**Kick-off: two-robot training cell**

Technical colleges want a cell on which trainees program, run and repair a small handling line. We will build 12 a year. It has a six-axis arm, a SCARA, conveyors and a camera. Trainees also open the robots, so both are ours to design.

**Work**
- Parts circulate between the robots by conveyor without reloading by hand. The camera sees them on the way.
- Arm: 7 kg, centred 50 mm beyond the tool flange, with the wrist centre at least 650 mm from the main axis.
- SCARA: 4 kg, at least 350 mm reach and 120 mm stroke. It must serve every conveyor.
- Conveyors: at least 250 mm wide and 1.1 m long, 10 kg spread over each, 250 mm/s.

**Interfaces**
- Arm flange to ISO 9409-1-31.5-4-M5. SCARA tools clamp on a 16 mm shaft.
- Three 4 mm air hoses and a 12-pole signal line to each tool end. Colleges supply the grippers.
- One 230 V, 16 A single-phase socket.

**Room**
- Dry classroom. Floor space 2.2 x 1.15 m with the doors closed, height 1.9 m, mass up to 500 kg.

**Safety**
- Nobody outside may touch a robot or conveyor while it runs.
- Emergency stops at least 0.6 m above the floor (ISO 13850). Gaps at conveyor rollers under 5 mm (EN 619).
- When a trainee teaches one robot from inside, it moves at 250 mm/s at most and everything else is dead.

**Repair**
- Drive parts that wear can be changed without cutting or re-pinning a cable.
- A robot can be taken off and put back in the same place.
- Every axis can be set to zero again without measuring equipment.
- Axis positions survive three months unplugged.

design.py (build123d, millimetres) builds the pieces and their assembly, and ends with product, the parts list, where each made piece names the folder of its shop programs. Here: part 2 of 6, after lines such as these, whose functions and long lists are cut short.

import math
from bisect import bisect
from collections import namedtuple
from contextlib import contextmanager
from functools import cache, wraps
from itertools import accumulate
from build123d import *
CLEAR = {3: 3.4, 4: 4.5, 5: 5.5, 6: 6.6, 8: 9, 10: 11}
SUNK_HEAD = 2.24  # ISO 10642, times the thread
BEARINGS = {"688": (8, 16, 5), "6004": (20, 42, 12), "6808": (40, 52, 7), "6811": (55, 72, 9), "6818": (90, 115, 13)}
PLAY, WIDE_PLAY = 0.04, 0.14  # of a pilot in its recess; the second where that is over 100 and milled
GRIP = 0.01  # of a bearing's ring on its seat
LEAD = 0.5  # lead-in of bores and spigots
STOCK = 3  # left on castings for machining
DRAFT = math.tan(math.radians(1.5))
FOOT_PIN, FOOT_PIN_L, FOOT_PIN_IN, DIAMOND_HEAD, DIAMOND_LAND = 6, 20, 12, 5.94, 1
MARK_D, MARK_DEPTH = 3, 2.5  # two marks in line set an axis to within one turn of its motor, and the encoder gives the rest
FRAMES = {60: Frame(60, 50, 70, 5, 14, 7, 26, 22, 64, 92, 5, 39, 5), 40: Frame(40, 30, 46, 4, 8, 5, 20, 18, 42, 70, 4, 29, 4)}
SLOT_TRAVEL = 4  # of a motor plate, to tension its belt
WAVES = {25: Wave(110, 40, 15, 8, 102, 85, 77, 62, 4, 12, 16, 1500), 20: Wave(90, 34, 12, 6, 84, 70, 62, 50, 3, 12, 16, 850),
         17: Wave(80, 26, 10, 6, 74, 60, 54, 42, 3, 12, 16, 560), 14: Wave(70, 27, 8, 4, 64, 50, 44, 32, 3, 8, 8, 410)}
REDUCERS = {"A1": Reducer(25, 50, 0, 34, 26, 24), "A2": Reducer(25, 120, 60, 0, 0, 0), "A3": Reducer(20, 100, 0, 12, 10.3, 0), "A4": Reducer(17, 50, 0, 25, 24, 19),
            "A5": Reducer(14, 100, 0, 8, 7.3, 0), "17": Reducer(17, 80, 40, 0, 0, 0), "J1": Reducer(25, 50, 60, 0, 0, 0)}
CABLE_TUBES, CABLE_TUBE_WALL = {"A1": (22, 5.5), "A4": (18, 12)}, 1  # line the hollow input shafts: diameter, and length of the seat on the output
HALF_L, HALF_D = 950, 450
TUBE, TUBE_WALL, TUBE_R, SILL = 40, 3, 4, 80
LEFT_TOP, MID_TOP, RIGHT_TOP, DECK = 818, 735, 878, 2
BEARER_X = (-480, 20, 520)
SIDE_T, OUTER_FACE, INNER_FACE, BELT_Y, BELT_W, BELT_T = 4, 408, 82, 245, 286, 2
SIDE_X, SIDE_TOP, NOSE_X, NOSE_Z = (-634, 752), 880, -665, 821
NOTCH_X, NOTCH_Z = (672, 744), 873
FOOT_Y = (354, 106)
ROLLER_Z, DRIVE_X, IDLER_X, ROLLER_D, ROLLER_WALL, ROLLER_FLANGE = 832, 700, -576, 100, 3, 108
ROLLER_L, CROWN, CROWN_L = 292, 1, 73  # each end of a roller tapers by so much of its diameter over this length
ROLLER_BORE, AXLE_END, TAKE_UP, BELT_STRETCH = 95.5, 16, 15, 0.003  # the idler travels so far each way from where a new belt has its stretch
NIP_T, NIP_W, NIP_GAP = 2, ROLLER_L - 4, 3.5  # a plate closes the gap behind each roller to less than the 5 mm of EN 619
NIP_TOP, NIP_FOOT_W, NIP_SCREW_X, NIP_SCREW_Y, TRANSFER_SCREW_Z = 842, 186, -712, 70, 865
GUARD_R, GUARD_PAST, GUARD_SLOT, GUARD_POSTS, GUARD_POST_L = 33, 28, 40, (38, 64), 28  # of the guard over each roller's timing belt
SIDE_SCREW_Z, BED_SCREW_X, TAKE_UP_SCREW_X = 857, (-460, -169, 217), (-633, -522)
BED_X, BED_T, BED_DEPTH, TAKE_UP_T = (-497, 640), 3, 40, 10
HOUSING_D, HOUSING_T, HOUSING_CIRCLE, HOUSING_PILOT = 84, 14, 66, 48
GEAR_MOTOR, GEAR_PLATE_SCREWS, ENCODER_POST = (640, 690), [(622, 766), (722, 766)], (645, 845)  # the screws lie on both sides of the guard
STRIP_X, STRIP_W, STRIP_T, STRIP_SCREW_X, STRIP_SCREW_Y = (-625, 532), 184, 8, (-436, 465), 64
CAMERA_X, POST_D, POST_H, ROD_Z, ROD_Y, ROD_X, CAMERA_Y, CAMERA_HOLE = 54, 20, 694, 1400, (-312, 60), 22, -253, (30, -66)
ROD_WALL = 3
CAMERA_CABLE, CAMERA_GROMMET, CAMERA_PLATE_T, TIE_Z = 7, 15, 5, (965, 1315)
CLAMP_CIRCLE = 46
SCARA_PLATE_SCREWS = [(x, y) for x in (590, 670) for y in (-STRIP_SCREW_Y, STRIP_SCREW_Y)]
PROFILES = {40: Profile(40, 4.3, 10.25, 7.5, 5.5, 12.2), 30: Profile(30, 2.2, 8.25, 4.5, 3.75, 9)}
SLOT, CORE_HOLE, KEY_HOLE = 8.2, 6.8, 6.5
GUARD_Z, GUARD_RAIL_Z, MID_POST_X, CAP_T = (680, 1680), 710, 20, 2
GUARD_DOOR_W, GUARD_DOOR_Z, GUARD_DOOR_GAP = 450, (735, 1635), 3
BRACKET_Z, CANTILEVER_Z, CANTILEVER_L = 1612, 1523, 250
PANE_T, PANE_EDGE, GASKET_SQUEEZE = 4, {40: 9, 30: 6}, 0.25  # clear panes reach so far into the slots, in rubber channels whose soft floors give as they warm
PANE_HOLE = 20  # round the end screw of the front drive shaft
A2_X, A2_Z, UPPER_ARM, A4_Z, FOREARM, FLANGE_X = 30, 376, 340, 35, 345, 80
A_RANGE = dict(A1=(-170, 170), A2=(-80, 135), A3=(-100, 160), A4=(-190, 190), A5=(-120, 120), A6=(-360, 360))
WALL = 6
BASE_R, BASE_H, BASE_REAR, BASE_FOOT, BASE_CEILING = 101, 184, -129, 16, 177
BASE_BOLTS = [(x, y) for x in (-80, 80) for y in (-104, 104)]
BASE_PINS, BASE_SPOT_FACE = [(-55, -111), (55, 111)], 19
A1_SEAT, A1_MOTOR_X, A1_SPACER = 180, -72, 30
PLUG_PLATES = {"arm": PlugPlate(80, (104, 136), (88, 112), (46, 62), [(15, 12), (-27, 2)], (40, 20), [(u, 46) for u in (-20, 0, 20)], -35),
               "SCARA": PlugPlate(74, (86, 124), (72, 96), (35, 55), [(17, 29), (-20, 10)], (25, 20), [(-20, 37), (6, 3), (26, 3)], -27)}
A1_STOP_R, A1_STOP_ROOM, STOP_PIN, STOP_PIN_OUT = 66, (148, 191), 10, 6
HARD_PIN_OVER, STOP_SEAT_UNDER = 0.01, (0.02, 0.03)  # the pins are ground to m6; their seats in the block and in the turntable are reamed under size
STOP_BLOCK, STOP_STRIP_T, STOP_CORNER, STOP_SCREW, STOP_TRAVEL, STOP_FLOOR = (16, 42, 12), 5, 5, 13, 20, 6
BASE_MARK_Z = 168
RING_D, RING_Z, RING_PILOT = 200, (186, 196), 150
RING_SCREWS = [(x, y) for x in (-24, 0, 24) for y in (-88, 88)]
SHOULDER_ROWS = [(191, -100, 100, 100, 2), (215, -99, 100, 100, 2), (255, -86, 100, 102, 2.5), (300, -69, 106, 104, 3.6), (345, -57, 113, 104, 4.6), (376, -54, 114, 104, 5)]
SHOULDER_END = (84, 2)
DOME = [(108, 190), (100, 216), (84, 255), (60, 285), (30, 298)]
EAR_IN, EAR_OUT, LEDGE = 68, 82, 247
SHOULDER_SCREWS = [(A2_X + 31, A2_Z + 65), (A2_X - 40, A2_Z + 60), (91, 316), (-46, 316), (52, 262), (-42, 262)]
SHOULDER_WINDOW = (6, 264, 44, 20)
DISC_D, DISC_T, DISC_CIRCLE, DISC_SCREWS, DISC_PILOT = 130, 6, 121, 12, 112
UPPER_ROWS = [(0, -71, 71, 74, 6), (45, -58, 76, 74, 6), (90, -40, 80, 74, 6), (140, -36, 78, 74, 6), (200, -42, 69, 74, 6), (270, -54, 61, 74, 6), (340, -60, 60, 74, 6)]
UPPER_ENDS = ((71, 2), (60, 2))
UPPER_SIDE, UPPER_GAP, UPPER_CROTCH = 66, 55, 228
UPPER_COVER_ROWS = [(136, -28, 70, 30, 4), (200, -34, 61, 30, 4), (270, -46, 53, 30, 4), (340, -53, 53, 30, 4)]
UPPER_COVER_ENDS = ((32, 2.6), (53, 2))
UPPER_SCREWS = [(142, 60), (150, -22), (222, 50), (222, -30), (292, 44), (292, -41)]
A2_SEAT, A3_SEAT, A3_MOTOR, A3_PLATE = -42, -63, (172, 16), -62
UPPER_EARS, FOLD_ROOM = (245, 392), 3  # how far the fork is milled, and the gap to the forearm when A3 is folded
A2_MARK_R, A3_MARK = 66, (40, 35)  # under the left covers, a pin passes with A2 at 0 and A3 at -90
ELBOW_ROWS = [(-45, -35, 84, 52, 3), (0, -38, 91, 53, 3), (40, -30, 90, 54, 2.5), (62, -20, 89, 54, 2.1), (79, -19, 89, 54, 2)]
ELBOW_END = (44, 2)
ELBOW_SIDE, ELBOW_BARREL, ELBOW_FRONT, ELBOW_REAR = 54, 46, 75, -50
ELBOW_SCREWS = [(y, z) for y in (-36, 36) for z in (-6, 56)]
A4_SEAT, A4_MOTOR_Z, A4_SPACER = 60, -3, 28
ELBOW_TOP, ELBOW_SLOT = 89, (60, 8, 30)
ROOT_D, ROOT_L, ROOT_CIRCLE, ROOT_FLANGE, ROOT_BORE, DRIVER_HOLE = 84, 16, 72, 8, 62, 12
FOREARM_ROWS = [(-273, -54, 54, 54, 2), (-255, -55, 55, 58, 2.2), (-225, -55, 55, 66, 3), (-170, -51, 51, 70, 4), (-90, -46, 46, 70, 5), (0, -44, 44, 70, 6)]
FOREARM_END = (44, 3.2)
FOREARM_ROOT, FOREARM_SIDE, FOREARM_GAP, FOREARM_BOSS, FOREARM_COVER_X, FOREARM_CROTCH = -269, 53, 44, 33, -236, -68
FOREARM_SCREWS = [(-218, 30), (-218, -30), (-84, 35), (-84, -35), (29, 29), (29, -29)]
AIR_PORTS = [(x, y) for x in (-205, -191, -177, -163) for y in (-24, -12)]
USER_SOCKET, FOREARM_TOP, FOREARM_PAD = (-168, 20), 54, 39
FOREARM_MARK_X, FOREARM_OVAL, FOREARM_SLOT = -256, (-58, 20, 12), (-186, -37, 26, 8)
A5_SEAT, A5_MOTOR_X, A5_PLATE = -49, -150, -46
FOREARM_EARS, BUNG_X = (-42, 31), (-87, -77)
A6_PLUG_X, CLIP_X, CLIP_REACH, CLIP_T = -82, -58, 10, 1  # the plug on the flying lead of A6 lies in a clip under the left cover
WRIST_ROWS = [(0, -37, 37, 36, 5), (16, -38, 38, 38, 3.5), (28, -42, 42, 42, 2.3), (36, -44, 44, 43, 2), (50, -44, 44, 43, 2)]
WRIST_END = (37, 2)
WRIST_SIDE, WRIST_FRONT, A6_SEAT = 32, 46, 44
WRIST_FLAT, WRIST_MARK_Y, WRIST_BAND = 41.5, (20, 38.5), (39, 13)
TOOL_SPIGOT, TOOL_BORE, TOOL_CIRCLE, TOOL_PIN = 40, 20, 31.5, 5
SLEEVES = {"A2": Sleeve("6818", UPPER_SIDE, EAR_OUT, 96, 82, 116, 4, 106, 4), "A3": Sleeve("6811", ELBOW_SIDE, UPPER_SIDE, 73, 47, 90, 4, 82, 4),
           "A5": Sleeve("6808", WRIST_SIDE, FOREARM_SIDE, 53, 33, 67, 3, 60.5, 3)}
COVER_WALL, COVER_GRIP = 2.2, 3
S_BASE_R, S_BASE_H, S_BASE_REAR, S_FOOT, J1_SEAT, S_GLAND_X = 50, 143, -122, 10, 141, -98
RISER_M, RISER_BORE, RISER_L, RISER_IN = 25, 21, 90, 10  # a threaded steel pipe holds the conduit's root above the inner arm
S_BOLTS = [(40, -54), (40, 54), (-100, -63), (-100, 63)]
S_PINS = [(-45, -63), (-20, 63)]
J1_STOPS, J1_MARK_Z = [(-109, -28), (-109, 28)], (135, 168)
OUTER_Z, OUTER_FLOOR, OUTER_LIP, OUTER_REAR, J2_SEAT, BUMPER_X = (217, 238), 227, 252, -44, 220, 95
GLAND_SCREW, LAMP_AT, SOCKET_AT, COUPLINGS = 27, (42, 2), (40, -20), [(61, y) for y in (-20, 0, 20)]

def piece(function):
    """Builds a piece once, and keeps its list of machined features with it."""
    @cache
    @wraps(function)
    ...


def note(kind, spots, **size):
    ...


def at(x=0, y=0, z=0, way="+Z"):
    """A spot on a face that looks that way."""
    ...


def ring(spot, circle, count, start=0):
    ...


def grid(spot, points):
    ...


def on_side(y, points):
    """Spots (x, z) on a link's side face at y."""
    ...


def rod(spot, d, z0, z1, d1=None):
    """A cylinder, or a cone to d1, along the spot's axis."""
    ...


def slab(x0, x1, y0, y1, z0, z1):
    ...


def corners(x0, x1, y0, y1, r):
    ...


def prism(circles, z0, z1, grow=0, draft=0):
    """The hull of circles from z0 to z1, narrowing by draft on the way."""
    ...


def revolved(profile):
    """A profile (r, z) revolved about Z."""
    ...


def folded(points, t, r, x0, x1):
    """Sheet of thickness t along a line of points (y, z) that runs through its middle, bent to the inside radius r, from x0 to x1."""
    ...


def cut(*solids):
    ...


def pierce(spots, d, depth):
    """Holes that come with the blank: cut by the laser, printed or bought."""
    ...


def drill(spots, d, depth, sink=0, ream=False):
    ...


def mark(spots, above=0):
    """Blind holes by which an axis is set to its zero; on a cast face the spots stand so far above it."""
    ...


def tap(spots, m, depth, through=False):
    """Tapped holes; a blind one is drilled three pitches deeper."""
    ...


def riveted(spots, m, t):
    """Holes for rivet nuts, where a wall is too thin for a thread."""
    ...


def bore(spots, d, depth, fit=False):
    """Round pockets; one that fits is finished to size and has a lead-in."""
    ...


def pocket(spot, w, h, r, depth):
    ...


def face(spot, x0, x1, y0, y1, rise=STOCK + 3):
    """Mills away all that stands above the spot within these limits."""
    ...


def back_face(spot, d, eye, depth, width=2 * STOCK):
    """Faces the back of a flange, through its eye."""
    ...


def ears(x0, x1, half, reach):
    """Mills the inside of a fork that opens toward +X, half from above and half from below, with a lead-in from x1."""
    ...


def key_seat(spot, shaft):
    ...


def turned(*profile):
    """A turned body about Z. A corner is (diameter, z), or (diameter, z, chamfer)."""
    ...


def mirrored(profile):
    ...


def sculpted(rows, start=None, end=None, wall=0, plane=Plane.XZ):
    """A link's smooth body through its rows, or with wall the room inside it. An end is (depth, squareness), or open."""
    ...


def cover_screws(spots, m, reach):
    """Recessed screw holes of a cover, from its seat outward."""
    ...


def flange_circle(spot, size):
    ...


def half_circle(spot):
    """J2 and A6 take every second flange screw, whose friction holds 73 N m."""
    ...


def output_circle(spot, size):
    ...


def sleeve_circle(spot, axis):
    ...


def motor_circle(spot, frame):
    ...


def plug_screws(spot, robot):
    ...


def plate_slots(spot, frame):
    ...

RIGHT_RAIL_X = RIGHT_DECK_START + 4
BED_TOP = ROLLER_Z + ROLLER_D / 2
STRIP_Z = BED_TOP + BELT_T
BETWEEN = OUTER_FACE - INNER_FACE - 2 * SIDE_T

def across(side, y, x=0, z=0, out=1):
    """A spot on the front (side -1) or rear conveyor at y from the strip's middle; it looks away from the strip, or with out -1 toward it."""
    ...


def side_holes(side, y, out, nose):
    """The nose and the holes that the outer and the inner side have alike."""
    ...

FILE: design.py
@piece
def make_outer_side(side):
    web, foot = side * (OUTER_FACE - SIDE_T / 2), MID_TOP + SIDE_T / 2
    with BuildPart() as plate:
        add(folded([(side * (FOOT_Y[0] - 12), foot), (web, foot), (web, SIDE_TOP)], SIDE_T, SIDE_T, *SIDE_X))
        cut(slab(*NOTCH_X, -HALF_D, HALF_D, NOTCH_Z, SIDE_TOP))
        side_holes(side, OUTER_FACE, 1, NOSE_X)
        riveted([at(x, side * FOOT_Y[0], MID_TOP, "-Z") for x in BEARER_X], 6, SIDE_T)
    return plate.part


@piece
def make_inner_side(side):
    web, foot, top = side * (INNER_FACE + SIDE_T / 2), MID_TOP + SIDE_T / 2, STRIP_Z - SIDE_T / 2
    with BuildPart() as plate:
        add(folded([(side * (FOOT_Y[1] + 14), foot), (web, foot), (web, top), (side * (STRIP_SCREW_Y - 14), top)], SIDE_T, SIDE_T, *SIDE_X))
        side_holes(side, INNER_FACE, -1, TAKE_UP_SCREW_X[0] - 12)
        if side < 0:
            drill([at(*CAMERA_HOLE, STRIP_Z)], CAMERA_GROMMET, SIDE_T)
        riveted([at(x, side * FOOT_Y[1], MID_TOP, "-Z") for x in BEARER_X], 6, SIDE_T)
        riveted([at(x, side * STRIP_SCREW_Y, STRIP_Z) for x in STRIP_SCREW_X + tuple({x for x, _ in SCARA_PLATE_SCREWS})], 6, SIDE_T)
        riveted([across(side, INNER_FACE, *point, -1) for point in GEAR_PLATE_SCREWS], 6, SIDE_T)
        tap([across(side, INNER_FACE, *ENCODER_POST, -1)], 4, SIDE_T, through=True)
    return plate.part


@piece
def make_bed():
    y, z = (BETWEEN - BED_T) / 2, BED_TOP - BED_T / 2
    with BuildPart() as bed:
        add(folded([(-y, BED_TOP - BED_DEPTH), (-y, z), (y, z), (y, BED_TOP - BED_DEPTH)], BED_T, BED_T, *BED_X))
        riveted([across(side, BETWEEN / 2, x, SIDE_SCREW_Z) for side in (-1, 1) for x in BED_SCREW_X], 6, BED_T)
    return bed.part


TAKE_UP_SEAT = at(IDLER_X - TAKE_UP - 19, 0, ROLLER_Z, "-X")


@piece
def make_take_up():
    """The idler's axle slides in its slot; a screw from the conveyor's end draws it, to tension and track the belt."""
    half, (x0, x1), front = TAKE_UP_T / 2, TAKE_UP_SCREW_X, TAKE_UP_SEAT.position.X
    with BuildPart() as plate:
        with BuildSketch(Plane.XZ):
            Polygon((x0 - 10, 868), (x0 - 10, 846), (front, 846), (front, 812), (IDLER_X + TAKE_UP + 15, 812), (x1 + 12, 846), (x1 + 12, 868), align=None)
            fillet(vertices(), 3)
            with Locations((IDLER_X, ROLLER_Z)):
                SlotCenterToCenter(2 * TAKE_UP, AXLE_END + 0.2, mode=Mode.SUBTRACT)
        extrude(amount=half, both=True)
        drill([TAKE_UP_SEAT], CLEAR[5], 18)
        tap([at(x, half, SIDE_SCREW_Z, "+Y") for x in TAKE_UP_SCREW_X], 6, TAKE_UP_T, through=True)
    return plate.part


NIP_R = ROLLER_D / 2 + BELT_T + NIP_GAP
NIP_SCREWS = [at(NIP_SCREW_X, side * NIP_SCREW_Y, LEFT_TOP + DECK + NIP_T) for side in (-1, 1)]
TRANSFER_SCREWS = [at(RIGHT_RAIL_X, side * NIP_SCREW_Y, TRANSFER_SCREW_Z, "+X") for side in (-1, 1)]


@piece
def make_nip_plate():
    """Stands on the left deck behind an idler, and follows it in slots."""
    lip, foot = IDLER_X - NIP_R - NIP_T / 2, LEFT_TOP + DECK + NIP_T / 2
    with BuildPart() as plate:
        add(Rot(0, 0, -90) * folded([(NIP_SCREW_X - TAKE_UP - 10, foot), (lip, foot), (lip, NIP_TOP)], NIP_T, NIP_T, -NIP_W / 2, NIP_W / 2))
        cut(*(slab(-HALF_L, IDLER_X, side * NIP_FOOT_W / 2, side * NIP_W, LEFT_TOP, foot + 2 * NIP_T) for side in (-1, 1)))
        cut(*(spot * prism([(-TAKE_UP, 0, CLEAR[5] / 2), (TAKE_UP, 0, CLEAR[5] / 2)], -NIP_T, 0) for spot in NIP_SCREWS))
    return plate.part


@piece
def make_transfer_plate():
    """Reaches from under the right deck's edge to the belt."""
    web, top = RIGHT_RAIL_X - NIP_T / 2, RIGHT_TOP - NIP_T / 2
    tip = DRIVE_X + round(math.sqrt(NIP_R ** 2 - (RIGHT_TOP - NIP_T - ROLLER_Z) ** 2))
    with BuildPart() as plate:
        add(Rot(0, 0, -90) * folded([(tip, top), (web, top), (web, TRANSFER_SCREW_Z - 9)], NIP_T, NIP_T, -NIP_W / 2, NIP_W / 2))
        riveted(TRANSFER_SCREWS, 5, NIP_T)
    return plate.part


@piece
def make_roller_tube():
    """Its crown keeps the belt in the middle, clear of the rims."""
    half, r = ROLLER_L / 2, ROLLER_D / 2
    note("saw", [Location()], section={"type": "tube", "d": ROLLER_D, "wall": ROLLER_WALL}, x0=-half, x1=half, mitre=False)
    end = [(half, r - ROLLER_WALL), (half, r - CROWN / 2), (half - CROWN_L, r)]
    with BuildPart() as shell:
        with BuildSketch():
            Polygon(*end, *[(-x, y) for x, y in end[::-1]], align=None)
        revolve(axis=Axis.X)
        bore([at(-half, way="-X"), at(half, way="+X")], ROLLER_BORE, 17, fit=True)
    return shell.part


@piece
def make_roller_disc(idler):
    """Closes the roller at z = 0; its rim only keeps a slack belt on."""
    plug, (_, seat, width) = ROLLER_BORE + 0.09, BEARINGS["6004"]
    hole = [(seat - GRIP, 2, LEAD), (seat - GRIP, 2 - width), (36, 2 - width), (36, -16, LEAD)] if idler else [(25, 2, LEAD), (25, -16, LEAD)]
    with BuildPart() as disc:
        turned((plug, -16, 1), (plug, 0), (ROLLER_FLANGE, 0), (ROLLER_FLANGE, 2, LEAD), *hole)
    return disc.part


SHAFT_SHOULDER = BETWEEN / 2 + SIDE_T + HOUSING_T - BEARINGS["6004"][2]
KEY_SEAT = at(10, 0, -SHAFT_SHOULDER - BEARINGS["6004"][2] - 10.5, "+X")


@piece
def make_drive_shaft():
    """The outer end is at +Z."""
    end, hub = SHAFT_SHOULDER + BEARINGS["6004"][2], ROLLER_L / 2 - 16
    half = [(28, hub, LEAD), (25.07, hub), (25.07, SHAFT_SHOULDER, LEAD), (20 + GRIP, SHAFT_SHOULDER)]
    with BuildPart() as shaft:
        turned((0, -end - 50), (20 + GRIP, -end - 50, LEAD), *mirrored(half), *half, (20 + GRIP, end, LEAD), (0, end))
        tap([at(z=end)], 8, 16)
        key_seat(KEY_SEAT, 20)
    return shaft.part


@piece
def make_idler_axle():
    shoulder, seat, end = ROLLER_L / 2 + 2 - BEARINGS["6004"][2], BETWEEN / 2 - TAKE_UP_T, BETWEEN / 2 - 0.5
    half = [(25, shoulder, LEAD), (20 + GRIP, shoulder), (20 + GRIP, seat, LEAD), (AXLE_END, seat), (AXLE_END, end, LEAD), (0, end)]
    with BuildPart() as axle:
        turned(*mirrored(half), *half)
        tap([at(-AXLE_END / 2, 0, side * (seat + TAKE_UP_T / 2), "-X") for side in (-1, 1)], 5, AXLE_END, through=True)
    return axle.part


@piece
def make_bearing_flange():
    _, seat, width = BEARINGS["6004"]
    with BuildPart() as flange:
        turned((36, -3.5, LEAD), (HOUSING_PILOT, -3.5, LEAD), (HOUSING_PILOT, 0), (HOUSING_D, 0), (HOUSING_D, HOUSING_T, 1), (seat - GRIP, HOUSING_T, LEAD), (seat - GRIP, HOUSING_T - width), (36, HOUSING_T - width))
        bore(ring(at(z=HOUSING_T), HOUSING_CIRCLE, 4), 10, 5.5)
        drill(ring(at(z=HOUSING_T - 5.5), HOUSING_CIRCLE, 4), CLEAR[5], HOUSING_T - 5.5)
    return flange.part


BELT_SPAN = Vector(DRIVE_X, ROLLER_Z) - Vector(GEAR_MOTOR)


@piece
def make_gear_motor_plate():
    slots = [(u - GEAR_MOTOR[0], v - GEAR_MOTOR[1]) for u, v in GEAR_PLATE_SCREWS]
    half, (x, y) = 35, slots[1]
    with BuildPart() as plate:
        with BuildSketch():
            Polygon((-half, -half), (half, -half), (x + 12, y - 12), (x + 12, y + 15), (-half, y + 15), align=None)
            fillet(vertices(), 6)
            Circle(FRAMES[60].pilot / 2 + 0.15, mode=Mode.SUBTRACT)
            with Locations(*slots):
                SlotCenterToCenter(8, CLEAR[6], rotation=90, mode=Mode.SUBTRACT)
        extrude(amount=3, both=True)
        drill(motor_circle(at(z=3), 60), CLEAR[5], 6)
        tap(grid(at(z=3), [tuple(BELT_SPAN.normalized() * u) for u in GUARD_POSTS]), 4, 6, through=True)
    return plate.part


@piece
def make_belt_guard():
    """A tray over both pulleys, from the motor's axis along X; its inner face is z = 0. Its upper end is open, so that it slides out from behind the encoder."""
    span, top = BELT_SPAN.length, at(z=2)
    wheels = [(0, 0, GUARD_R), (span + GUARD_R, 0, GUARD_R)]
    with BuildPart() as tray:
        add(prism(wheels, -19.5, 2, 2))
        cut(prism(wheels, -19.5, 0), slab(span + GUARD_PAST, 2 * span, -span, span, -20, 2))
        pierce([top], 18, 2)
        cut(prism([(span, 0, GUARD_SLOT / 2), (2 * span, 0, GUARD_SLOT / 2)], 0, 2))
        pierce(grid(top, [(u, 0) for u in GUARD_POSTS]), CLEAR[4] + 0.3, 2)
    return tray.part


STRIP_SCREWS = [(x, side * STRIP_SCREW_Y) for x in STRIP_SCREW_X for side in (-1, 1)]


@piece
def make_strip():
    top = at(z=STRIP_T)
    with BuildPart() as strip:
        add(slab(*STRIP_X, -STRIP_W / 2, STRIP_W / 2, 0, STRIP_T))
        pierce(grid(top, [CAMERA_HOLE]), CAMERA_GROMMET, STRIP_T)
        drill(grid(top, STRIP_SCREWS), CLEAR[6], STRIP_T, sink=SUNK_HEAD * 6)
        tap(ring(top * Pos(CAMERA_X, 0), CLAMP_CIRCLE, 4, 45), 5, STRIP_T, through=True)
    return strip.part


@piece
def make_stand_bar(upright):
    length = POST_H if upright else ROD_Y[1] - ROD_Y[0]
    note("saw", [Location()], section={"type": "round", "d": POST_D} if upright else {"type": "tube", "d": POST_D, "wall": ROD_WALL}, x0=0, x1=length, mitre=False)
    with BuildPart() as bar:
        with BuildSketch(Plane.YZ):
            Circle(POST_D / 2)
            if not upright:
                Circle(POST_D / 2 - ROD_WALL, mode=Mode.SUBTRACT)
        extrude(amount=length)
    return bar.part


CAMERA_SCREWS = [(side * 20, side * 20) for side in (-1, 1)]
HANGER_SCREWS, HANGER_PINCH = [(-22, 0), (22, 0)], at(5, 0, 18, "+X")


@piece
def make_camera_plate():
    with BuildPart() as plate:
        add(prism(corners(-30, 30, -32, 50, 4), 0, CAMERA_PLATE_T))
        drill(grid(at(z=CAMERA_PLATE_T), CAMERA_SCREWS), CLEAR[4], CAMERA_PLATE_T)
        tap(grid(at(z=CAMERA_PLATE_T), HANGER_SCREWS), 4, CAMERA_PLATE_T, through=True)
    return plate.part


# ================================================================ guard
def profile_outline(size):
    """The outline of a slot 8 profile and its holes, as points."""
    p, half = PROFILES[size], size / 2
    slot = [(SLOT / 2, 0), (SLOT / 2, p.lip), (p.wide, p.lip), (p.wide, p.narrows), (p.floor, p.depth)]
    flank = [(-half + 1.5, half), *[(-u, half - d) for u, d in slot], *[(u, half - d) for u, d in slot[::-1]], (half - 1.5, half), (half - 0.45, half - 0.45)]
    void = [(half - 2, half - 2), (half - 7.5, half - 2), (half - 7.5, half - 7.5), (half - 2, half - 7.5)]
    turn = lambda points, k: [((u, v), (v, -u), (-u, -v), (-v, u))[k] for u, v in points]
    core = [(round(CORE_HOLE / 2 * math.cos(k * math.tau / 12), 3), round(CORE_HOLE / 2 * math.sin(k * math.tau / 12), 3)) for k in range(12)]
    return [point for k in range(4) for point in turn(flank, k)], [core] + [turn(void, k) for k in range(4) if size == 40]


GUARD_H, GUARD_TOP_Z, GUARD_DOOR_H = GUARD_Z[1] - GUARD_Z[0], GUARD_Z[1] - 20, GUARD_DOOR_Z[1] - GUARD_DOOR_Z[0]
SIDE_RAIL_Z = {"front": GUARD_RAIL_Z, "rear": GUARD_RAIL_Z, "left": LEFT_TOP - TUBE / 2, "right": RIGHT_TOP - TUBE / 2}
# Bars: size, length, whether the ends are tapped for core screws, and the holes through which a hex key reaches the next bar's
Bar = namedtuple("Bar", "size length tapped keys")
BARS = {"Guard mid post": Bar(40, GUARD_TOP_Z - GUARD_RAIL_Z - 40, True, ()), "Guard long rail": Bar(40, 2 * HALF_L - 80, True, (HALF_L - 40 + MID_POST_X,)),
        "Guard short rail": Bar(40, 2 * HALF_D - 80, True, ()), "Cantilever": Bar(40, CANTILEVER_L, False, ()),
        "Door stile": Bar(30, GUARD_DOOR_H, False, (15, GUARD_DOOR_H - 15)), "Door rail": Bar(30, GUARD_DOOR_W - 60, True, ()),
        **{f"Guard {name} post": Bar(40, GUARD_H, False, (SIDE_RAIL_Z[key] - GUARD_Z[0], GUARD_TOP_Z - GUARD_Z[0])) for name, key in (("long side", "front"), ("left", "left"), ("right", "right"))}}


@piece
def make_profile(name):
    """A bar along X from 0."""
    size, length, tapped, keys = BARS[name]
    outline, holes = profile_outline(size)
    note("saw", [Location()], section={"type": "polygon", "outline": outline, "holes": holes}, x0=0, x1=length, mitre=False)
    with BuildPart() as bar:
        with BuildSketch(Plane.YZ):
            Polygon(*outline[::-1], align=None)
            for hole in holes:
                Polygon(*hole, align=None, mode=Mode.SUBTRACT)
        extrude(amount=length)
        if tapped:
            tap([at(way="-X"), at(length, way="+X")], 8, 20, through=True)
        if keys:
            drill([at(x, 0, size / 2 - PROFILES[size].depth) for x in keys], KEY_HOLE, size - 2 * PROFILES[size].depth)
    return bar.part


# The glazed openings: from and to along the wall, bottom, top, and the profile round them
OPENINGS = {name: (u0, u1, SIDE_RAIL_Z[key] + 20, GUARD_TOP_Z - 20, 40) for name, key, u0, u1 in (
    ("Front pane", "front", MID_POST_X + 20, HALF_L - 40), ("Rear left pane", "rear", 20 - MID_POST_X, HALF_L - 40), ("Rear right pane", "rear", 40 - HALF_L, -MID_POST_X - 20),
    ("Left pane", "left", 40 - HALF_D, HALF_D - 40), ("Right pane", "right", 40 - HALF_D, HALF_D - 40))}
OPENINGS["Door pane"] = (30 - GUARD_DOOR_W / 2, GUARD_DOOR_W / 2 - 30, GUARD_DOOR_Z[0] + 30, GUARD_DOOR_Z[1] - 30, 30)


@piece
def make_pane(name):
    u0, u1, z0, z1, size = OPENINGS[name]
    edge = PANE_EDGE[size]
    with BuildPart() as pane:
        add(slab(u0 - edge, u1 + edge, z0 - edge, z1 + edge, -PANE_T / 2, PANE_T / 2))
        if name == "Front pane":
            pierce([at(DRIVE_X, ROLLER_Z, PANE_T / 2)], PANE_HOLE, PANE_T)
    return pane.part


@piece
def make_shaft_cap():
    """Covers the front pane's hole, clear of the screw that turns in it."""
    with BuildPart() as cap:
        turned((0, 3), (PANE_HOLE, 3), (PANE_HOLE, 0), (2 * PANE_HOLE, 0), (2 * PANE_HOLE, 5, 1), (0, 5))
    return cap.part


# ================================================================ six-axis arm
UPRIGHT = Plane((0, 0, 0), (0, 0, 1), (0, 1, 0))
BASE_PLAN = [(0, 0, BASE_R), (BASE_REAR + 16, 44, 21), (BASE_REAR + 16, -44, 21)]
PLUG_FACE = at(BASE_REAR, 0, PLUG_PLATES["arm"].z, "-X")
STOP_TOP, STOP_UNDER = at(A1_STOP_R, 0, BASE_H), at(A1_STOP_R, 0, BASE_H - STOP_BLOCK[2] - STOP_FLOOR, "-Z")
STOP_SCREWS = [(0, -STOP_SCREW), (0, STOP_SCREW)]


def gable(spot):
    """What is cut from a flat end, so that it leans away to both sides of the parting at y = 0."""
    outline = Wire.make_polygon([(-130, y, z) for y, z in ((0, 0), (130, -130 * DRAFT), (130, 30), (-130, 30), (-130, -130 * DRAFT))])
    return Plane(spot.position, Vector(0, 1, 0).cross(Plane(spot).z_dir), Plane(spot).z_dir).location * Solid.extrude(Face(outline), Vector(260, 0, 0))


def blunted(solid, r, end):
    """With the edges of its lowest (0) or highest (-1) face rounded."""
    return solid.fillet(r, solid.edges().group_by(Axis.Z)[end])


def cored(y0, y1, d, x=0, z=0):
    """A tapered core or boss along Y, d across at y0."""
    return rod(at(x, 0, z, "+Y"), d, y0, y1, d - 4 * DRAFT * abs(y1 - y0))


@cache
def arm_base_casting():
    """The outer body with its stock, and the cores."""
    with BuildPart() as outer:
        add(prism(BASE_PLAN, -STOCK, BASE_H + STOCK, 1.5, 0.02))
        cut(Pos(BASE_REAR - STOCK - 2, 0, -STOCK) * Rot(0, 1.1, 0) * slab(-20, 0, -100, 100, -10, 220))
        add(prism(corners(-100, 100, -122, 122, 20), -STOCK, BASE_FOOT + 2, 0, DRAFT))
    with BuildPart() as core:
        add(prism([(0, 0, BASE_R - WALL), (BASE_REAR + 22, 40, 16), (BASE_REAR + 22, -40, 16)], -STOCK, BASE_CEILING, 1.5, 0.02))
        fillet(core.edges().group_by(Axis.Z)[-1], 5)
        cut(rod(at(), 122, BASE_CEILING - 7, BASE_CEILING, 130))
        half = STOP_BLOCK[1] / 2 + STOP_TRAVEL + 3
        cut(blunted(prism(corners(A1_STOP_R - STOP_BLOCK[0] / 2 - 2, BASE_R + 10, -half, half, 5), STOP_UNDER.position.Z, BASE_H, 0, -0.1), 2, 0))
        add(rod(at(), 82, BASE_CEILING - 10, BASE_H + 25, 78))
    return outer.part, [core.part]


@piece
def make_arm_base():
    outer, cores = arm_base_casting()
    wave = WAVES[25]
    with BuildPart() as base:
        add(outer)
        cut(*cores)
        face(at(way="-Z"), -140, 110, -130, 130)
        drill(grid(at(way="-Z"), [(x, -y) for x, y in BASE_PINS]), FOOT_PIN, BASE_FOOT + 3, ream=True)
        face(at(z=BASE_H), -140, 110, -110, 110)
        bore([at(z=BASE_H)], wave.d, BASE_H - A1_SEAT, fit=True)
        bore([at(z=A1_SEAT)], 88, 12)
        tap(flange_circle(at(z=A1_SEAT), 25), wave.screw, 10, through=True)
        pocket(STOP_TOP, STOP_BLOCK[0] + 0.5, STOP_BLOCK[1] + 2 * STOP_TRAVEL, STOP_CORNER, STOP_BLOCK[2])
        pocket(STOP_TOP * Pos(0, 0, -STOP_BLOCK[2]), 8, 2 * (STOP_SCREW + STOP_TRAVEL) + 8, 3.5, STOP_FLOOR + 1)
        drill(grid(at(way="-Z"), BASE_BOLTS), CLEAR[10], BASE_FOOT + 3)
        bore(grid(at(z=BASE_FOOT + 3), BASE_BOLTS), BASE_SPOT_FACE, 3)
        face(PLUG_FACE, -60, 60, PLUG_FACE.position.Z - BASE_H - 5, PLUG_FACE.position.Z + 5, 9)
        pocket(PLUG_FACE, *PLUG_PLATES["arm"].window, 10, 12)
        tap(plug_screws(PLUG_FACE, "arm"), 4, 11, through=True)
        mark([at(BASE_R - 1, 0, BASE_MARK_Z, "+X")], 1)
    return base.part


@piece
def make_stop_block():
    w, length, t = STOP_BLOCK
    with BuildPart() as block:
        with BuildSketch():
            RectangleRounded(w, length, STOP_CORNER)
        extrude(amount=-t)
        drill([at()], STOP_PIN - STOP_SEAT_UNDER[0], t, ream=True)
        tap(grid(at(), STOP_SCREWS), 6, t, through=True)
    return block.part


@piece
def make_stop_strip():
    """Slides under the base's ceiling with the stop block."""
    with BuildPart() as strip:
        with BuildSketch():
            RectangleRounded(*STOP_BLOCK[:2], STOP_CORNER)
        extrude(amount=STOP_STRIP_T)
        pierce(grid(at(z=STOP_STRIP_T), STOP_SCREWS), CLEAR[6], STOP_STRIP_T)
    return strip.part


def tube_seat(axis, z, top):
    """Corners of a turned bore, from its top down: the way of the cables, and the seat of their tube from the output's face at z."""
    d, length = CABLE_TUBES[axis]
    return [(d - 2 * CABLE_TUBE_WALL, top, 1), (d - 2 * CABLE_TUBE_WALL, z + length), (d + PLAY, z + length), (d + PLAY, z, LEAD)]


@piece
def make_cable_tube(axis):
    """Turns with the output, and keeps the cables off the fast input shaft; x = 0 is the reducer's rear face."""
    unit, (d, seat) = REDUCERS[axis], CABLE_TUBES[axis]
    x0, x1 = -unit.shaft_l - 1.5, WAVES[unit.size].length + seat
    note("saw", [Location()], section={"type": "tube", "d": d, "wall": CABLE_TUBE_WALL}, x0=x0, x1=x1, mitre=False)
    with BuildPart() as liner:
        with BuildSketch(Plane.YZ.offset(x0)):
            Circle(d / 2)
            Circle(d / 2 - CABLE_TUBE_WALL, mode=Mode.SUBTRACT)
        extrude(amount=x1 - x0)
    return liner.part

@piece
def make_turntable():
    wave, (low, high), (room_d, room_z) = WAVES[25], RING_Z, A1_STOP_ROOM
    out = A1_SEAT + wave.length
    with BuildPart() as table:
        turned((room_d, low, LEAD), (RING_D, low, LEAD), (RING_D, high, LEAD), (RING_PILOT - WIDE_PLAY, high), (RING_PILOT - WIDE_PLAY, high + 11, LEAD), (100, high + 11), (100, out + 7, LEAD),
               *tube_seat("A1", out, out + 7), (wave.out_d, out), (wave.out_d, high + 6, LEAD), (116, high + 6), (116, room_z, LEAD), (room_d, room_z))
        drill(output_circle(at(z=out + 7), 25), CLEAR[wave.screw], 7)
        tap(grid(at(z=high), RING_SCREWS), 6, high - low, through=True)
        drill([at(-A1_STOP_R, 0, high + 11)], STOP_PIN - STOP_SEAT_UNDER[1], high + 11 - room_z, ream=True)
        mark([at(RING_D / 2, 0, (low + high) / 2, "+X")])
    return table.part


@cache
def shoulder_skin(wall=0):
    return sculpted(SHOULDER_ROWS, end=SHOULDER_END, wall=wall, plane=UPRIGHT)


def dome(wall):
    with BuildPart() as part:
        with BuildSketch(Plane.XZ):
            with BuildLine():
                side = Spline(*((r - wall * math.cos(k / 3), z - wall * math.sin(k / 3)) for k, (r, z) in enumerate(DOME)))
                Polyline(side @ 1, (0, (side @ 1).Y), (0, (side @ 0).Y), side @ 0)
            make_face()
        revolve(axis=Axis.Z)
    return Rot(0, 0, 90) * part.part


@cache
def shoulder_casting():
    with BuildPart() as outer:
        add(shoulder_skin())
        cut(gable(at(z=RING_Z[1] - STOCK - 1.5, way="-Z")))
        for side in (1, -1):
            cut(at(y=side * (EAR_OUT + STOCK), way="-Y") * prism(corners(-150, 180, LEDGE + STOCK, 500, 5), 0, -side * 30, 0, -DRAFT))
    with BuildPart() as fork:
        add(slab(-125, 140, -EAR_IN, EAR_IN, RING_Z[1] + 8, 485))
        cut(dome(0))
        for side in (1, -1):
            add(cored(side * 60, side * (EAR_OUT + 20), 104 if side < 0 else 88, A2_X, A2_Z))
    with BuildPart() as room:
        add(dome(9))
        add(prism(corners(-91, 91, -76, 76, 66), RING_Z[1] + 12, 320), mode=Mode.INTERSECT)
        add(rod(at(), RING_PILOT - 2 * STOCK, 160, RING_Z[1] + 14))
    return outer.part, [fork.part, room.part]


@piece
def make_shoulder():
    outer, cores = shoulder_casting()
    bottom = at(z=RING_Z[1], way="-Z")
    near, far = at(A2_X, -EAR_OUT, A2_Z, "-Y"), at(A2_X, EAR_OUT, A2_Z, "+Y")
    with BuildPart() as shoulder:
        add(outer)
        cut(*cores)
        face(bottom, -110, 110, -110, 110)
        bore([bottom], RING_PILOT, 15, fit=True)
        drill(grid(bottom, RING_SCREWS), CLEAR[6], LEDGE - RING_Z[1] + 4)
        face(near, -140, 100, LEDGE - A2_Z, 100, 26)
        face(far, -140, 100, -100, A2_Z - LEDGE, 26)
        bore([near], DISC_PILOT, EAR_OUT - EAR_IN + 1, fit=True)
        tap(ring(near, DISC_CIRCLE, DISC_SCREWS, 15), 4, EAR_OUT - EAR_IN, through=True)
        bore([far], SLEEVES["A2"].shank, EAR_OUT - EAR_IN + 1, fit=True)
        tap(sleeve_circle(far, "A2"), 4, EAR_OUT - EAR_IN, through=True)
        drill([at(A2_X, EAR_OUT, A2_Z + A2_MARK_R, "+Y")], MARK_D, EAR_OUT - EAR_IN)
        x, z, w, h = SHOULDER_WINDOW
        pocket(at(x, EAR_OUT, z, "+Y"), w, h, 8, 26)
        for side in (1, -1):
            tap(on_side(side * EAR_OUT, SHOULDER_SCREWS), 3, 6)
    return shoulder.part


@piece
def make_shoulder_cover(side):
    spots = on_side(side * EAR_OUT, SHOULDER_SCREWS)
    with BuildPart() as room:
        add(shoulder_skin(COVER_WALL))
        cut(*(rod(spot, 10, -2, 40) for spot in spots))
    with BuildPart() as cover:
        add(shoulder_skin())
        add(slab(-150, 150, side * EAR_OUT, side * 120, LEDGE + 0.5, 480), mode=Mode.INTERSECT)
        cut(room.part)
        cover_screws(spots, 3, 40)
    return cover.part


@piece
def make_output_disc():
    wave = WAVES[25]
    with BuildPart() as disc:
        turned((0, 0), (wave.out_d, 0), (wave.out_d, -4, LEAD), (DISC_PILOT - WIDE_PLAY, -4, LEAD), (DISC_PILOT - WIDE_PLAY, 0), (DISC_D, 0), (DISC_D, DISC_T, 1), (0, DISC_T))
        drill(output_circle(at(z=DISC_T), 25), CLEAR[wave.screw], DISC_T)
        drill(ring(at(z=DISC_T), DISC_CIRCLE, DISC_SCREWS, 15), CLEAR[4], DISC_T)
    return disc.part


@piece
def make_sleeve(axis):
    """Slides into the link's second bearing, so that the reducer alone sets the link along its axis, and leads the cables through the joint."""
    size = SLEEVES[axis]
    seat, _, width = BEARINGS[size.bearing]
    step = size.inner - size.outer
    with BuildPart() as sleeve:
        turned((size.bore, step - width, 1), (seat - PLAY, step - width, LEAD), (seat - PLAY, step + 1), (size.shank - PLAY, step + 1, LEAD),
               (size.shank - PLAY, 0), (size.flange, 0), (size.flange, size.thick, LEAD), (size.bore, size.thick, 1))
        drill(sleeve_circle(at(z=size.thick), axis), CLEAR[size.screw], size.thick)
        tap(ring(at(z=size.thick), size.circle, 2), size.screw, size.thick, through=True)  # two of its screws jack it out here
    return sleeve.part


def folded_forearm(room):
    """Where the forearm lies in the upper arm's belly at the end of A3's range, with this much room round it."""
    return Pos(UPPER_ARM, 0, 0) * Rot(0, A_RANGE["A3"][1], 0) * Pos(FOREARM, 0, A4_Z) * sculpted(FOREARM_ROWS[:5], wall=-room)


@cache
def upper_arm_casting():
    side = UPPER_SIDE + STOCK
    with BuildPart() as outer:
        add(sculpted(UPPER_ROWS, *UPPER_ENDS))
        add(slab(-100, 420, -side, side, -100, 100), mode=Mode.INTERSECT)
    with BuildPart() as fork:
        add(folded_forearm(FOLD_ROOM))
        add(slab(A3_MOTOR[0] - 22, UPPER_ARM, -90, 90, -85, 85), mode=Mode.INTERSECT)
        add(Plane.XZ * prism(corners(UPPER_CROTCH, 425, -85, 85, 12), STOCK - UPPER_GAP, UPPER_GAP - STOCK))
        add([cored(-50, -side - 15, 64, UPPER_ARM), cored(50, side + 15, 68, UPPER_ARM)])
    with BuildPart() as room:
        add(sculpted(UPPER_ROWS, *UPPER_ENDS, wall=WALL + 1))
        add(slab(-100, UPPER_CROTCH - 8, A3_PLATE + 8, UPPER_SIDE - 8, -100, 100), mode=Mode.INTERSECT)
        cut(rod(at(way="+Y"), 132, -80, A2_SEAT + 10), rod(at(way="+Y"), 132, 49, 80), folded_forearm(FOLD_ROOM + WALL))
        add([cored(-25, A2_SEAT - STOCK - 1, 78), cored(A2_SEAT - STOCK, -side - 15, 104), cored(40, side + 15, 102), cored(-50, -side - 15, 56, *A3_MOTOR), cored(50, side + 15, 56, *A3_MOTOR)])
    return outer.part, [fork.part, room.part]


@piece
def make_upper_arm():
    outer, cores = upper_arm_casting()
    near, far = (lambda x, z=0, y=y: at(x, y, z, "+Y" if y > 0 else "-Y") for y in (-UPPER_SIDE, UPPER_SIDE))
    _, bearing, width = BEARINGS[SLEEVES["A2"].bearing]
    frame, plate, ear = FRAMES[60], at(A3_MOTOR[0], A3_PLATE, A3_MOTOR[1], "-Y"), UPPER_SIDE - UPPER_GAP + STOCK
    with BuildPart() as arm:
        add(outer)
        cut(*cores)
        face(near(0), -80, 410, -90, 90)
        bore([near(0)], WAVES[25].d, UPPER_SIDE + A2_SEAT, fit=True)
        bore([at(y=A2_SEAT, way="-Y")], 84, 12)
        tap(flange_circle(at(y=A2_SEAT, way="-Y"), 25), 4, 10, through=True)
        bore([near(UPPER_ARM)], WAVES[20].d, UPPER_SIDE + A3_SEAT, fit=True)
        bore([near(UPPER_ARM)], WAVES[20].out_d + 1, 12)
        tap(flange_circle(at(UPPER_ARM, A3_SEAT, 0, "-Y"), 20), 3, STOCK - A3_SEAT - UPPER_GAP, through=True)
        pocket(near(*A3_MOTOR), frame.plate_l + SLOT_TRAVEL, frame.plate_w + 2, 6, UPPER_SIDE + A3_PLATE)
        pocket(plate, frame.square + SLOT_TRAVEL + 1, frame.square + 2, 6, 10)
        tap(plate_slots(plate, 60), frame.slot_screw, 8, through=True)
        face(far(0), -80, 410, -90, 90)
        bore([far(0)], bearing - 2 * GRIP, width, fit=True)
        bore([far(0)], bearing - 7, 19)
        bore([far(UPPER_ARM)], SLEEVES["A3"].shank, 12, fit=True)
        tap(sleeve_circle(far(UPPER_ARM), "A3"), 4, ear, through=True)
        mark([far(A2_MARK_R)])
        drill([far(UPPER_ARM - A3_MARK[1], A3_MARK[0])], MARK_D, ear)
        ears(*UPPER_EARS, UPPER_GAP, 85)
        for y in (-UPPER_SIDE, UPPER_SIDE):
            tap(on_side(y, UPPER_SCREWS), 3, 6)
    return arm.part


@piece
def make_upper_arm_cover(side):
    spots = on_side(side * UPPER_SIDE, UPPER_SCREWS)
    plane = Plane.XZ.offset(-side * (UPPER_SIDE - 4))
    with BuildPart() as room:
        add(sculpted(UPPER_COVER_ROWS, *UPPER_COVER_ENDS, COVER_WALL, plane))
        cut(*(rod(spot, 10, -2, 40) for spot in spots))
    with BuildPart() as cover:
        add(sculpted(UPPER_COVER_ROWS, *UPPER_COVER_ENDS, 0, plane))
        add(slab(0, 420, side * UPPER_SIDE, side * 120, -100, 100), mode=Mode.INTERSECT)
        cut(room.part)
        cover_screws(spots, 3, 40)
    return cover.part


@cache
def elbow_skin(wall=0):
    return sculpted(ELBOW_ROWS, start=ELBOW_END, wall=wall)


ELBOW_SPOTS = [at(ELBOW_REAR, y, z, "-X") for y, z in ELBOW_SCREWS]
A4_SPOT = Plane((A4_SEAT, 0, A4_Z), (0, 0, 1), (1, 0, 0)).location
A3_OUT = A3_SEAT - WAVES[20].flange + WAVES[20].length


@cache
def elbow_casting():
    side = ELBOW_SIDE + STOCK
    with BuildPart() as outer:
        add(elbow_skin())
        cut(slab(-120, ELBOW_REAR - 10, -80, 80, -80, 120), gable(at(ELBOW_REAR - STOCK - 0.5, way="-X")), gable(at(ELBOW_FRONT + STOCK + 0.5, way="+X")))
        add(revolved([(0, -side), (ELBOW_BARREL - 2, -side), (ELBOW_BARREL, 0), (ELBOW_BARREL - 2, side), (0, side)]).moved(at(way="+Y")))
    with BuildPart() as room:
        add(elbow_skin(WALL))
        add(rod(at(way="+Y"), 2 * (ELBOW_BARREL - WALL - 1), -40, 40))
        add(slab(ELBOW_REAR - 14, A4_SEAT - 9, -80, 80, -80, 120), mode=Mode.INTERSECT)
        cut(rod(at(way="+Y"), 84, -80, A3_OUT + 9), rod(at(way="+Y"), 84, 41, 80), *(rod(spot, 17, 20, -13) for spot in ELBOW_SPOTS))
        add([rod(at(z=A4_Z, way="+X"), 56, 40, ELBOW_FRONT + 30), cored(30, side + 15, 63), rod(at(z=25, way="+X"), 62, ELBOW_REAR - 35, ELBOW_REAR)])
    return outer.part, [room.part]


@piece
def make_elbow():
    outer, cores = elbow_casting()
    near, far, front = at(y=-ELBOW_SIDE, way="-Y"), at(y=ELBOW_SIDE, way="+Y"), at(ELBOW_FRONT, 0, A4_Z, "+X")
    _, bearing, width = BEARINGS[SLEEVES["A3"].bearing]
    with BuildPart() as elbow:
        add(outer)
        cut(*cores)
        face(near, -55, 85, -55, 55)
        bore([near], WAVES[20].out_d, ELBOW_SIDE + A3_OUT, fit=True)
        drill(output_circle(at(y=A3_OUT, way="-Y"), 20), CLEAR[3], 10)
        face(far, -55, 85, -55, 55)
        mark(on_side(ELBOW_SIDE, [A3_MARK]))
        bore([far], bearing - 2 * GRIP, width, fit=True)
        bore([far], bearing - 3, ELBOW_SIDE - A3_OUT - 7)
        face(front, -62, 62, -62, 62)
        bore([front], WAVES[17].d, ELBOW_FRONT - A4_SEAT, fit=True)
        bore([front], 62, 26)
        tap(flange_circle(A4_SPOT, 17), 3, 9, through=True)
        face(at(ELBOW_REAR, 0, 25, "-X"), -60, 60, -70, 70)
        tap(ELBOW_SPOTS, 3, 6)
        x, w, h = ELBOW_SLOT
        pocket(at(x, 0, ELBOW_TOP + 1), w, h, 3.5, 5)
        mark([at(ELBOW_FRONT - 5, 0, ELBOW_TOP + 1)], 1)
    return elbow.part


@piece
def make_elbow_cover():
    with BuildPart() as room:
        add(elbow_skin(COVER_WALL))
        cut(*(rod(spot, 10, -2, 50) for spot in ELBOW_SPOTS), *(rod(spot * Pos(math.copysign(6, spot.position.Y), 0), 12, -2, 3) for spot in ELBOW_SPOTS))
    with BuildPart() as cover:
        add(elbow_skin())
        add(slab(-120, ELBOW_REAR, -80, 80, -80, 120), mode=Mode.INTERSECT)
        cut(room.part)
        cover_screws(ELBOW_SPOTS, 3, 50)
    return cover.part


def root_screws(spot):
    return ring(spot, ROOT_CIRCLE, 4, 45)


@piece
def make_root_disc():
    """Joins the forearm to the output of A4; a dowel clocks it, and four screws draw the forearm's flange onto its face."""
    wave, depth, top = WAVES[17], A4_SEAT + WAVES[17].length - FOREARM - FOREARM_ROOT, at(z=ROOT_L)
    with BuildPart() as disc:
        turned((wave.out_d, 0, LEAD), (ROOT_D - PLAY, 0, LEAD), (ROOT_D - PLAY, ROOT_L, LEAD), (26, ROOT_L), (26, ROOT_L + ROOT_FLANGE, LEAD),
               *tube_seat("A4", depth, ROOT_L + ROOT_FLANGE), (wave.out_d, depth))
        drill(output_circle(top, 17), CLEAR[3], ROOT_L - depth)
        tap(root_screws(top), 5, ROOT_L, through=True)
        drill(ring(top, ROOT_CIRCLE, 1), 5, ROOT_L, ream=True)
    return disc.part


@cache
def forearm_skin(wall=0):
    return sculpted(FOREARM_ROWS, end=FOREARM_END, wall=wall)


def crotch(wall):
    """The rounded end of the forearm's body between its ears."""
    with BuildPart() as part:
        with BuildSketch(Plane.XZ):
            with Locations((FOREARM_CROTCH - 42, 0)):
                Ellipse(42 - wall, 52 - wall)
                Rectangle(200, 2 * (52 - wall) + 30, align=(Align.MAX, Align.CENTER))
        extrude(amount=80, both=True)
    return part.part


ROOT_BACK = FOREARM_ROOT + ROOT_L + ROOT_FLANGE
CLIP_SPOT = at(CLIP_X, FOREARM_SIDE, CLIP_REACH, "+Y")
DRIVER_WAYS = root_screws(at(way="+X"))  # from the fork to the root's screws, shut by bungs


@cache
def forearm_casting():
    side = FOREARM_SIDE + STOCK
    with BuildPart() as outer:
        add(forearm_skin())
        cut(gable(at(FOREARM_ROOT - STOCK - 0.5, way="-X")))
        for way in (1, -1):
            cut(at(y=way * side, way="-Y") * prism(corners(FOREARM_COVER_X + STOCK, 80, -90, 90, 5), 0, -way * 25, 0, -DRAFT))
    with BuildPart() as fork:
        add(slab(FOREARM_CROTCH - 38, 70, -FOREARM_GAP, FOREARM_GAP, -72, 72))
        cut(crotch(0), *(rod(at(way="+Y"), 70, way * (FOREARM_BOSS - STOCK), way * 50, 73) for way in (1, -1)))
        add([cored(-30, -side - 15, 45), cored(30, side + 15, 48)])
    with BuildPart() as room:
        add(forearm_skin(WALL))
        add(slab(ROOT_BACK + STOCK, 0, WALL - FOREARM_SIDE, FOREARM_SIDE - WALL, -70, 70), mode=Mode.INTERSECT)
        cut(Plane.XZ * prism(corners(A5_MOTOR_X - 42, A5_MOTOR_X + 42, -27, 27, 8), -A5_PLATE - 8, 60))
        add(crotch(WALL), mode=Mode.INTERSECT)
        cut(*(rod(spot, 20, 0, -11, 14) for way in (1, -1) for spot in on_side(way * FOREARM_SIDE, FOREARM_SCREWS[:2])))
        cut(prism(corners(AIR_PORTS[0][0] - 9, USER_SOCKET[0] + 14, -60, 60, 5), FOREARM_PAD, 70))
        cut(*(rod(spot, DRIVER_HOLE + 8, BUNG_X[0], FOREARM_CROTCH) for spot in DRIVER_WAYS))
        add([rod(spot, DRIVER_HOLE, BUNG_X[0] - 1, FOREARM_CROTCH + 6) for spot in DRIVER_WAYS])
        add([rod(at(way="+X"), ROOT_D - 8, FOREARM_ROOT - 35, FOREARM_ROOT + ROOT_L - STOCK), rod(at(way="+X"), ROOT_BORE - 2 * STOCK, FOREARM_ROOT, ROOT_BACK + 10)])
        add([cored(35, side + 15, 48, -118), cored(-35, -side - 15, FRAMES[40].square + 2 - 2 * STOCK, A5_MOTOR_X)])
    return outer.part, [fork.part - room.part, room.part]


@piece
def make_forearm():
    outer, cores = forearm_casting()
    near, far, root = at(y=-FOREARM_SIDE, way="-Y"), at(y=FOREARM_SIDE, way="+Y"), at(FOREARM_ROOT, 0, 0, "-X")
    frame, plate = FRAMES[40], at(A5_MOTOR_X, A5_PLATE, 0, "-Y")
    with BuildPart() as arm:
        add(outer)
        cut(*cores)
        face(near, FOREARM_COVER_X, 55, -65, 65, 20)
        bore([near], WAVES[14].d, FOREARM_SIDE + A5_SEAT, fit=True)
        bore([near], WAVES[14].out_d + 1, 21)
        tap(flange_circle(at(y=A5_SEAT, way="-Y"), 14), 3, 6)
        pocket(near * Pos(A5_MOTOR_X, 0), frame.plate_l + SLOT_TRAVEL, frame.plate_w + 2, 5, FOREARM_SIDE + A5_PLATE)
        pocket(plate, frame.square + SLOT_TRAVEL + 1, frame.square + 2, 5, 10)
        tap(plate_slots(plate, 40), frame.slot_screw, 8, through=True)
        face(far, FOREARM_COVER_X, 55, -65, 65, 20)
        bore([far], SLEEVES["A5"].shank, 21, fit=True)
        tap(sleeve_circle(far, "A5"), 3, 7)
        tap([CLIP_SPOT], 3, 5.5)
        for y in (-FOREARM_SIDE, FOREARM_SIDE):
            tap(on_side(y, FOREARM_SCREWS), 3, 6)
        face(root, -62, 62, -62, 62)
        bore([root], ROOT_D, ROOT_L, fit=True)
        bore([root], ROOT_BORE, ROOT_L + ROOT_FLANGE + STOCK + 1)
        back_face(root, ROOT_D, ROOT_BORE, ROOT_L + ROOT_FLANGE)
        drill(root_screws(root * Pos(0, 0, -ROOT_L)), CLEAR[5], ROOT_FLANGE)
        drill(ring(root * Pos(0, 0, -ROOT_L), ROOT_CIRCLE, 1), 5.1, ROOT_FLANGE)
        ears(*FOREARM_EARS, FOREARM_BOSS, 60)
        mark([at(FOREARM_MARK_X, 0, FOREARM_TOP + 2), at(0, WRIST_MARK_Y[1], WRIST_END[0])], 1)
        bore([at(*USER_SOCKET, FOREARM_TOP + 2)], 20, 9)
        tap([at(*USER_SOCKET, FOREARM_TOP - 7)], 12, FOREARM_TOP - 7 - FOREARM_PAD, through=True)
        bore(grid(at(z=FOREARM_TOP + 2), AIR_PORTS), 9, 7)
        tap(grid(at(z=FOREARM_TOP - 5), AIR_PORTS), 5, FOREARM_TOP - 5 - FOREARM_PAD, through=True)
        x, y, w, h = FOREARM_SLOT
        pocket(at(x, y, FOREARM_TOP), w, h, 3.5, 7)
    return arm.part


@piece
def make_forearm_cover(side):
    spots = on_side(side * FOREARM_SIDE, FOREARM_SCREWS)
    with BuildPart() as room:
        add(forearm_skin(COVER_WALL))
        cut(*(rod(spot, 9, -2, 30) for spot in spots))
    with BuildPart() as cover:
        add(forearm_skin())
        add(slab(FOREARM_COVER_X + 0.5, 60, side * FOREARM_SIDE, side * 90, -70, 70), mode=Mode.INTERSECT)
        cut(room.part)
        cover_screws(spots, 3, 30)
        x, w, h = FOREARM_OVAL
        cut(on_side(side * FOREARM_ROWS[-1][3], [(x, 0)])[0] * prism([((h - w) / 2, 0, h / 2), ((w - h) / 2, 0, h / 2)], -0.8, 1))
    return cover.part


A5_OUT = A5_SEAT - WAVES[14].flange + WAVES[14].length


@cache
def wrist_casting():
    with BuildPart() as outer:
        add(sculpted(WRIST_ROWS, start=WRIST_END))
        r, half = WRIST_BAND
        add([Plane.XZ * prism([(0, 0, r), (WRIST_FRONT, 0, r)], 0, side * half, 0, DRAFT) for side in (1, -1)])
        cut(slab(WRIST_FRONT + 10, 100, -50, 50, -50, 50))
        cut(gable(at(WRIST_FRONT + STOCK + 0.5, way="+X")))
    with BuildPart() as core:
        add(at(way="+X") * prism(corners(-22, 22, -23, 23, 10), -12, WRIST_FRONT + 30))
        add(at(way="+X") * revolved([(0, -29), (16.5, -29), (22.5, -21.5), (22.5, -11), (0, -11)]))
        add(cored(15, 55, 44))
    return outer.part, [core.part]


@piece
def make_wrist():
    outer, cores = wrist_casting()
    near, far, front = at(y=-WRIST_SIDE, way="-Y"), at(y=WRIST_SIDE, way="+Y"), at(WRIST_FRONT, 0, 0, "+X")
    _, bearing, width = BEARINGS[SLEEVES["A5"].bearing]
    with BuildPart() as wrist:
        add(outer)
        cut(*cores)
        flats = [side * Pos(0, 0, WRIST_FLAT - WRIST_SIDE) for side in (near, far)]
        for flat in flats:
            face(flat, -50, 55, -50, 50)
        bore(flats, 75, WRIST_FLAT - WRIST_SIDE)
        bore([near], WAVES[14].out_d, WRIST_SIDE + A5_OUT, fit=True)
        drill(output_circle(at(y=A5_OUT, way="-Y"), 14), CLEAR[3], 9)
        bore([far], bearing - 2 * GRIP, width, fit=True)
        bore([far], bearing - 1.6, WRIST_SIDE - A5_OUT - 5)
        face(front, -50, 50, -50, 50)
        bore([front], WAVES[17].d, WRIST_FRONT - A6_SEAT, fit=True)
        bore([front], 55, 11)
        tap(half_circle(at(A6_SEAT, 0, 0, "+X")), 3, 7)
        mark([at(0, WRIST_MARK_Y[0], WRIST_END[0]), at(WRIST_FRONT - 6, 0, WRIST_ROWS[-1][2] + 1)], 1)
    return wrist.part


@piece
def make_tool_flange():
    wave, height = WAVES[17], FLANGE_X - A6_SEAT - WAVES[17].length
    with BuildPart() as flange:
        turned((0, 0), (wave.out_d, 0), (wave.out_d, -3, LEAD), (66, -3, LEAD), (66, 4, LEAD), (TOOL_SPIGOT, 4), (TOOL_SPIGOT, height, LEAD), (TOOL_BORE, height, LEAD), (TOOL_BORE, height - 6), (0, height - 6))
        drill(output_circle(at(z=4), 17), CLEAR[3], 4)
        tap(ring(at(z=height), TOOL_CIRCLE, 4, 45), 5, 5.5)  # blind, since they lie inside the reducer's O-ring
        drill(ring(at(z=height), TOOL_CIRCLE, 1), TOOL_PIN, 5, ream=True)
        mark([at(0, -33, 2, "-Y")], -1)  # shallower, for the screw behind it
    return flange.part


# ================================================================ SCARA
S_PLUG_FACE = at(S_BASE_REAR, 0, PLUG_PLATES["SCARA"].z, "-X")
GLAND_SCREWS = [(-GLAND_SCREW, 0), (GLAND_SCREW, 0)]
RISER_FOOT, S_GLAND = at(S_GLAND_X, 0, S_BASE_H), at(S_GLAND_X, 0, S_BASE_H + RISER_L - RISER_IN)


def roofed(x0, x1, z0, z1, half):
    """A block that narrows to both sides of the parting at y = 0."""
    with BuildPart() as part:
        add([Plane.XZ * prism(corners(x0, x1, z0, z1, 5), 0, way * half, 0, 0.02) for way in (1, -1)])
    return part.part


@cache
def scara_base_casting():
    top = S_BASE_H + STOCK + 1
    with BuildPart() as outer:
        add(prism([(0, 0, S_BASE_R), (S_BASE_REAR + 3, 42, 10), (S_BASE_REAR + 3, -42, 10)], -10, top + 5))
        add(revolved([(0, 116), (S_BASE_R - 4, 116), (58, 130), (58, top + 5), (0, top + 5)]))
        add(roofed(S_BASE_REAR - STOCK - 1, 70, -STOCK - 1, top, 80), mode=Mode.INTERSECT)
        add(roofed(S_BASE_REAR - STOCK - 0.5, 53, -STOCK - 0.5, S_FOOT + 3, 72))
    with BuildPart() as core:
        add(prism([(0, 0, S_BASE_R - 6), (S_BASE_REAR + 17, 36, 10), (S_BASE_REAR + 17, -36, 10)], -30, S_BASE_H - 10))
        fillet(core.edges().group_by(Axis.Z)[-1], 4)
        add(rod(at(), 78, S_BASE_H - 20, S_BASE_H + 30))
    return outer.part, [core.part]


@piece
def make_scara_base():
    outer, cores = scara_base_casting()
    with BuildPart() as base:
        add(outer)
        cut(*cores)
        face(at(way="-Z"), -135, 65, -80, 80)
        drill(grid(at(way="-Z"), S_BOLTS), CLEAR[8], S_FOOT + 4)
        drill(grid(at(way="-Z"), [(x, -y) for x, y in S_PINS]), FOOT_PIN, S_FOOT + 4, ream=True)
        face(at(z=S_BASE_H), -135, 65, -65, 65)
        bore([at(z=S_BASE_H)], WAVES[25].d, S_BASE_H - J1_SEAT, fit=True)
        bore([at(z=S_BASE_H)], 84, 14)
        tap(flange_circle(at(z=J1_SEAT), 25), 4, 11.5)
        tap([RISER_FOOT], RISER_M, RISER_IN + 1, through=True)
        tap(grid(at(z=S_BASE_H), J1_STOPS), 8, 11, through=True)
        mark([at(0, -58, J1_MARK_Z[0], "-Y")])
        for x, y in S_BOLTS:
            bore([at(x, y, S_FOOT + 4)], 15, 4)
        face(S_PLUG_FACE, -80, 80, S_PLUG_FACE.position.Z - S_BASE_H - 6, S_PLUG_FACE.position.Z + 6)
        pocket(S_PLUG_FACE, *PLUG_PLATES["SCARA"].window, 10, 9)
        tap(plug_screws(S_PLUG_FACE, "SCARA"), 4, 8, through=True)
    return base.part


J1_OUT, J2_OUT = J1_SEAT + WAVES[25].length, J2_SEAT - WAVES[17].length
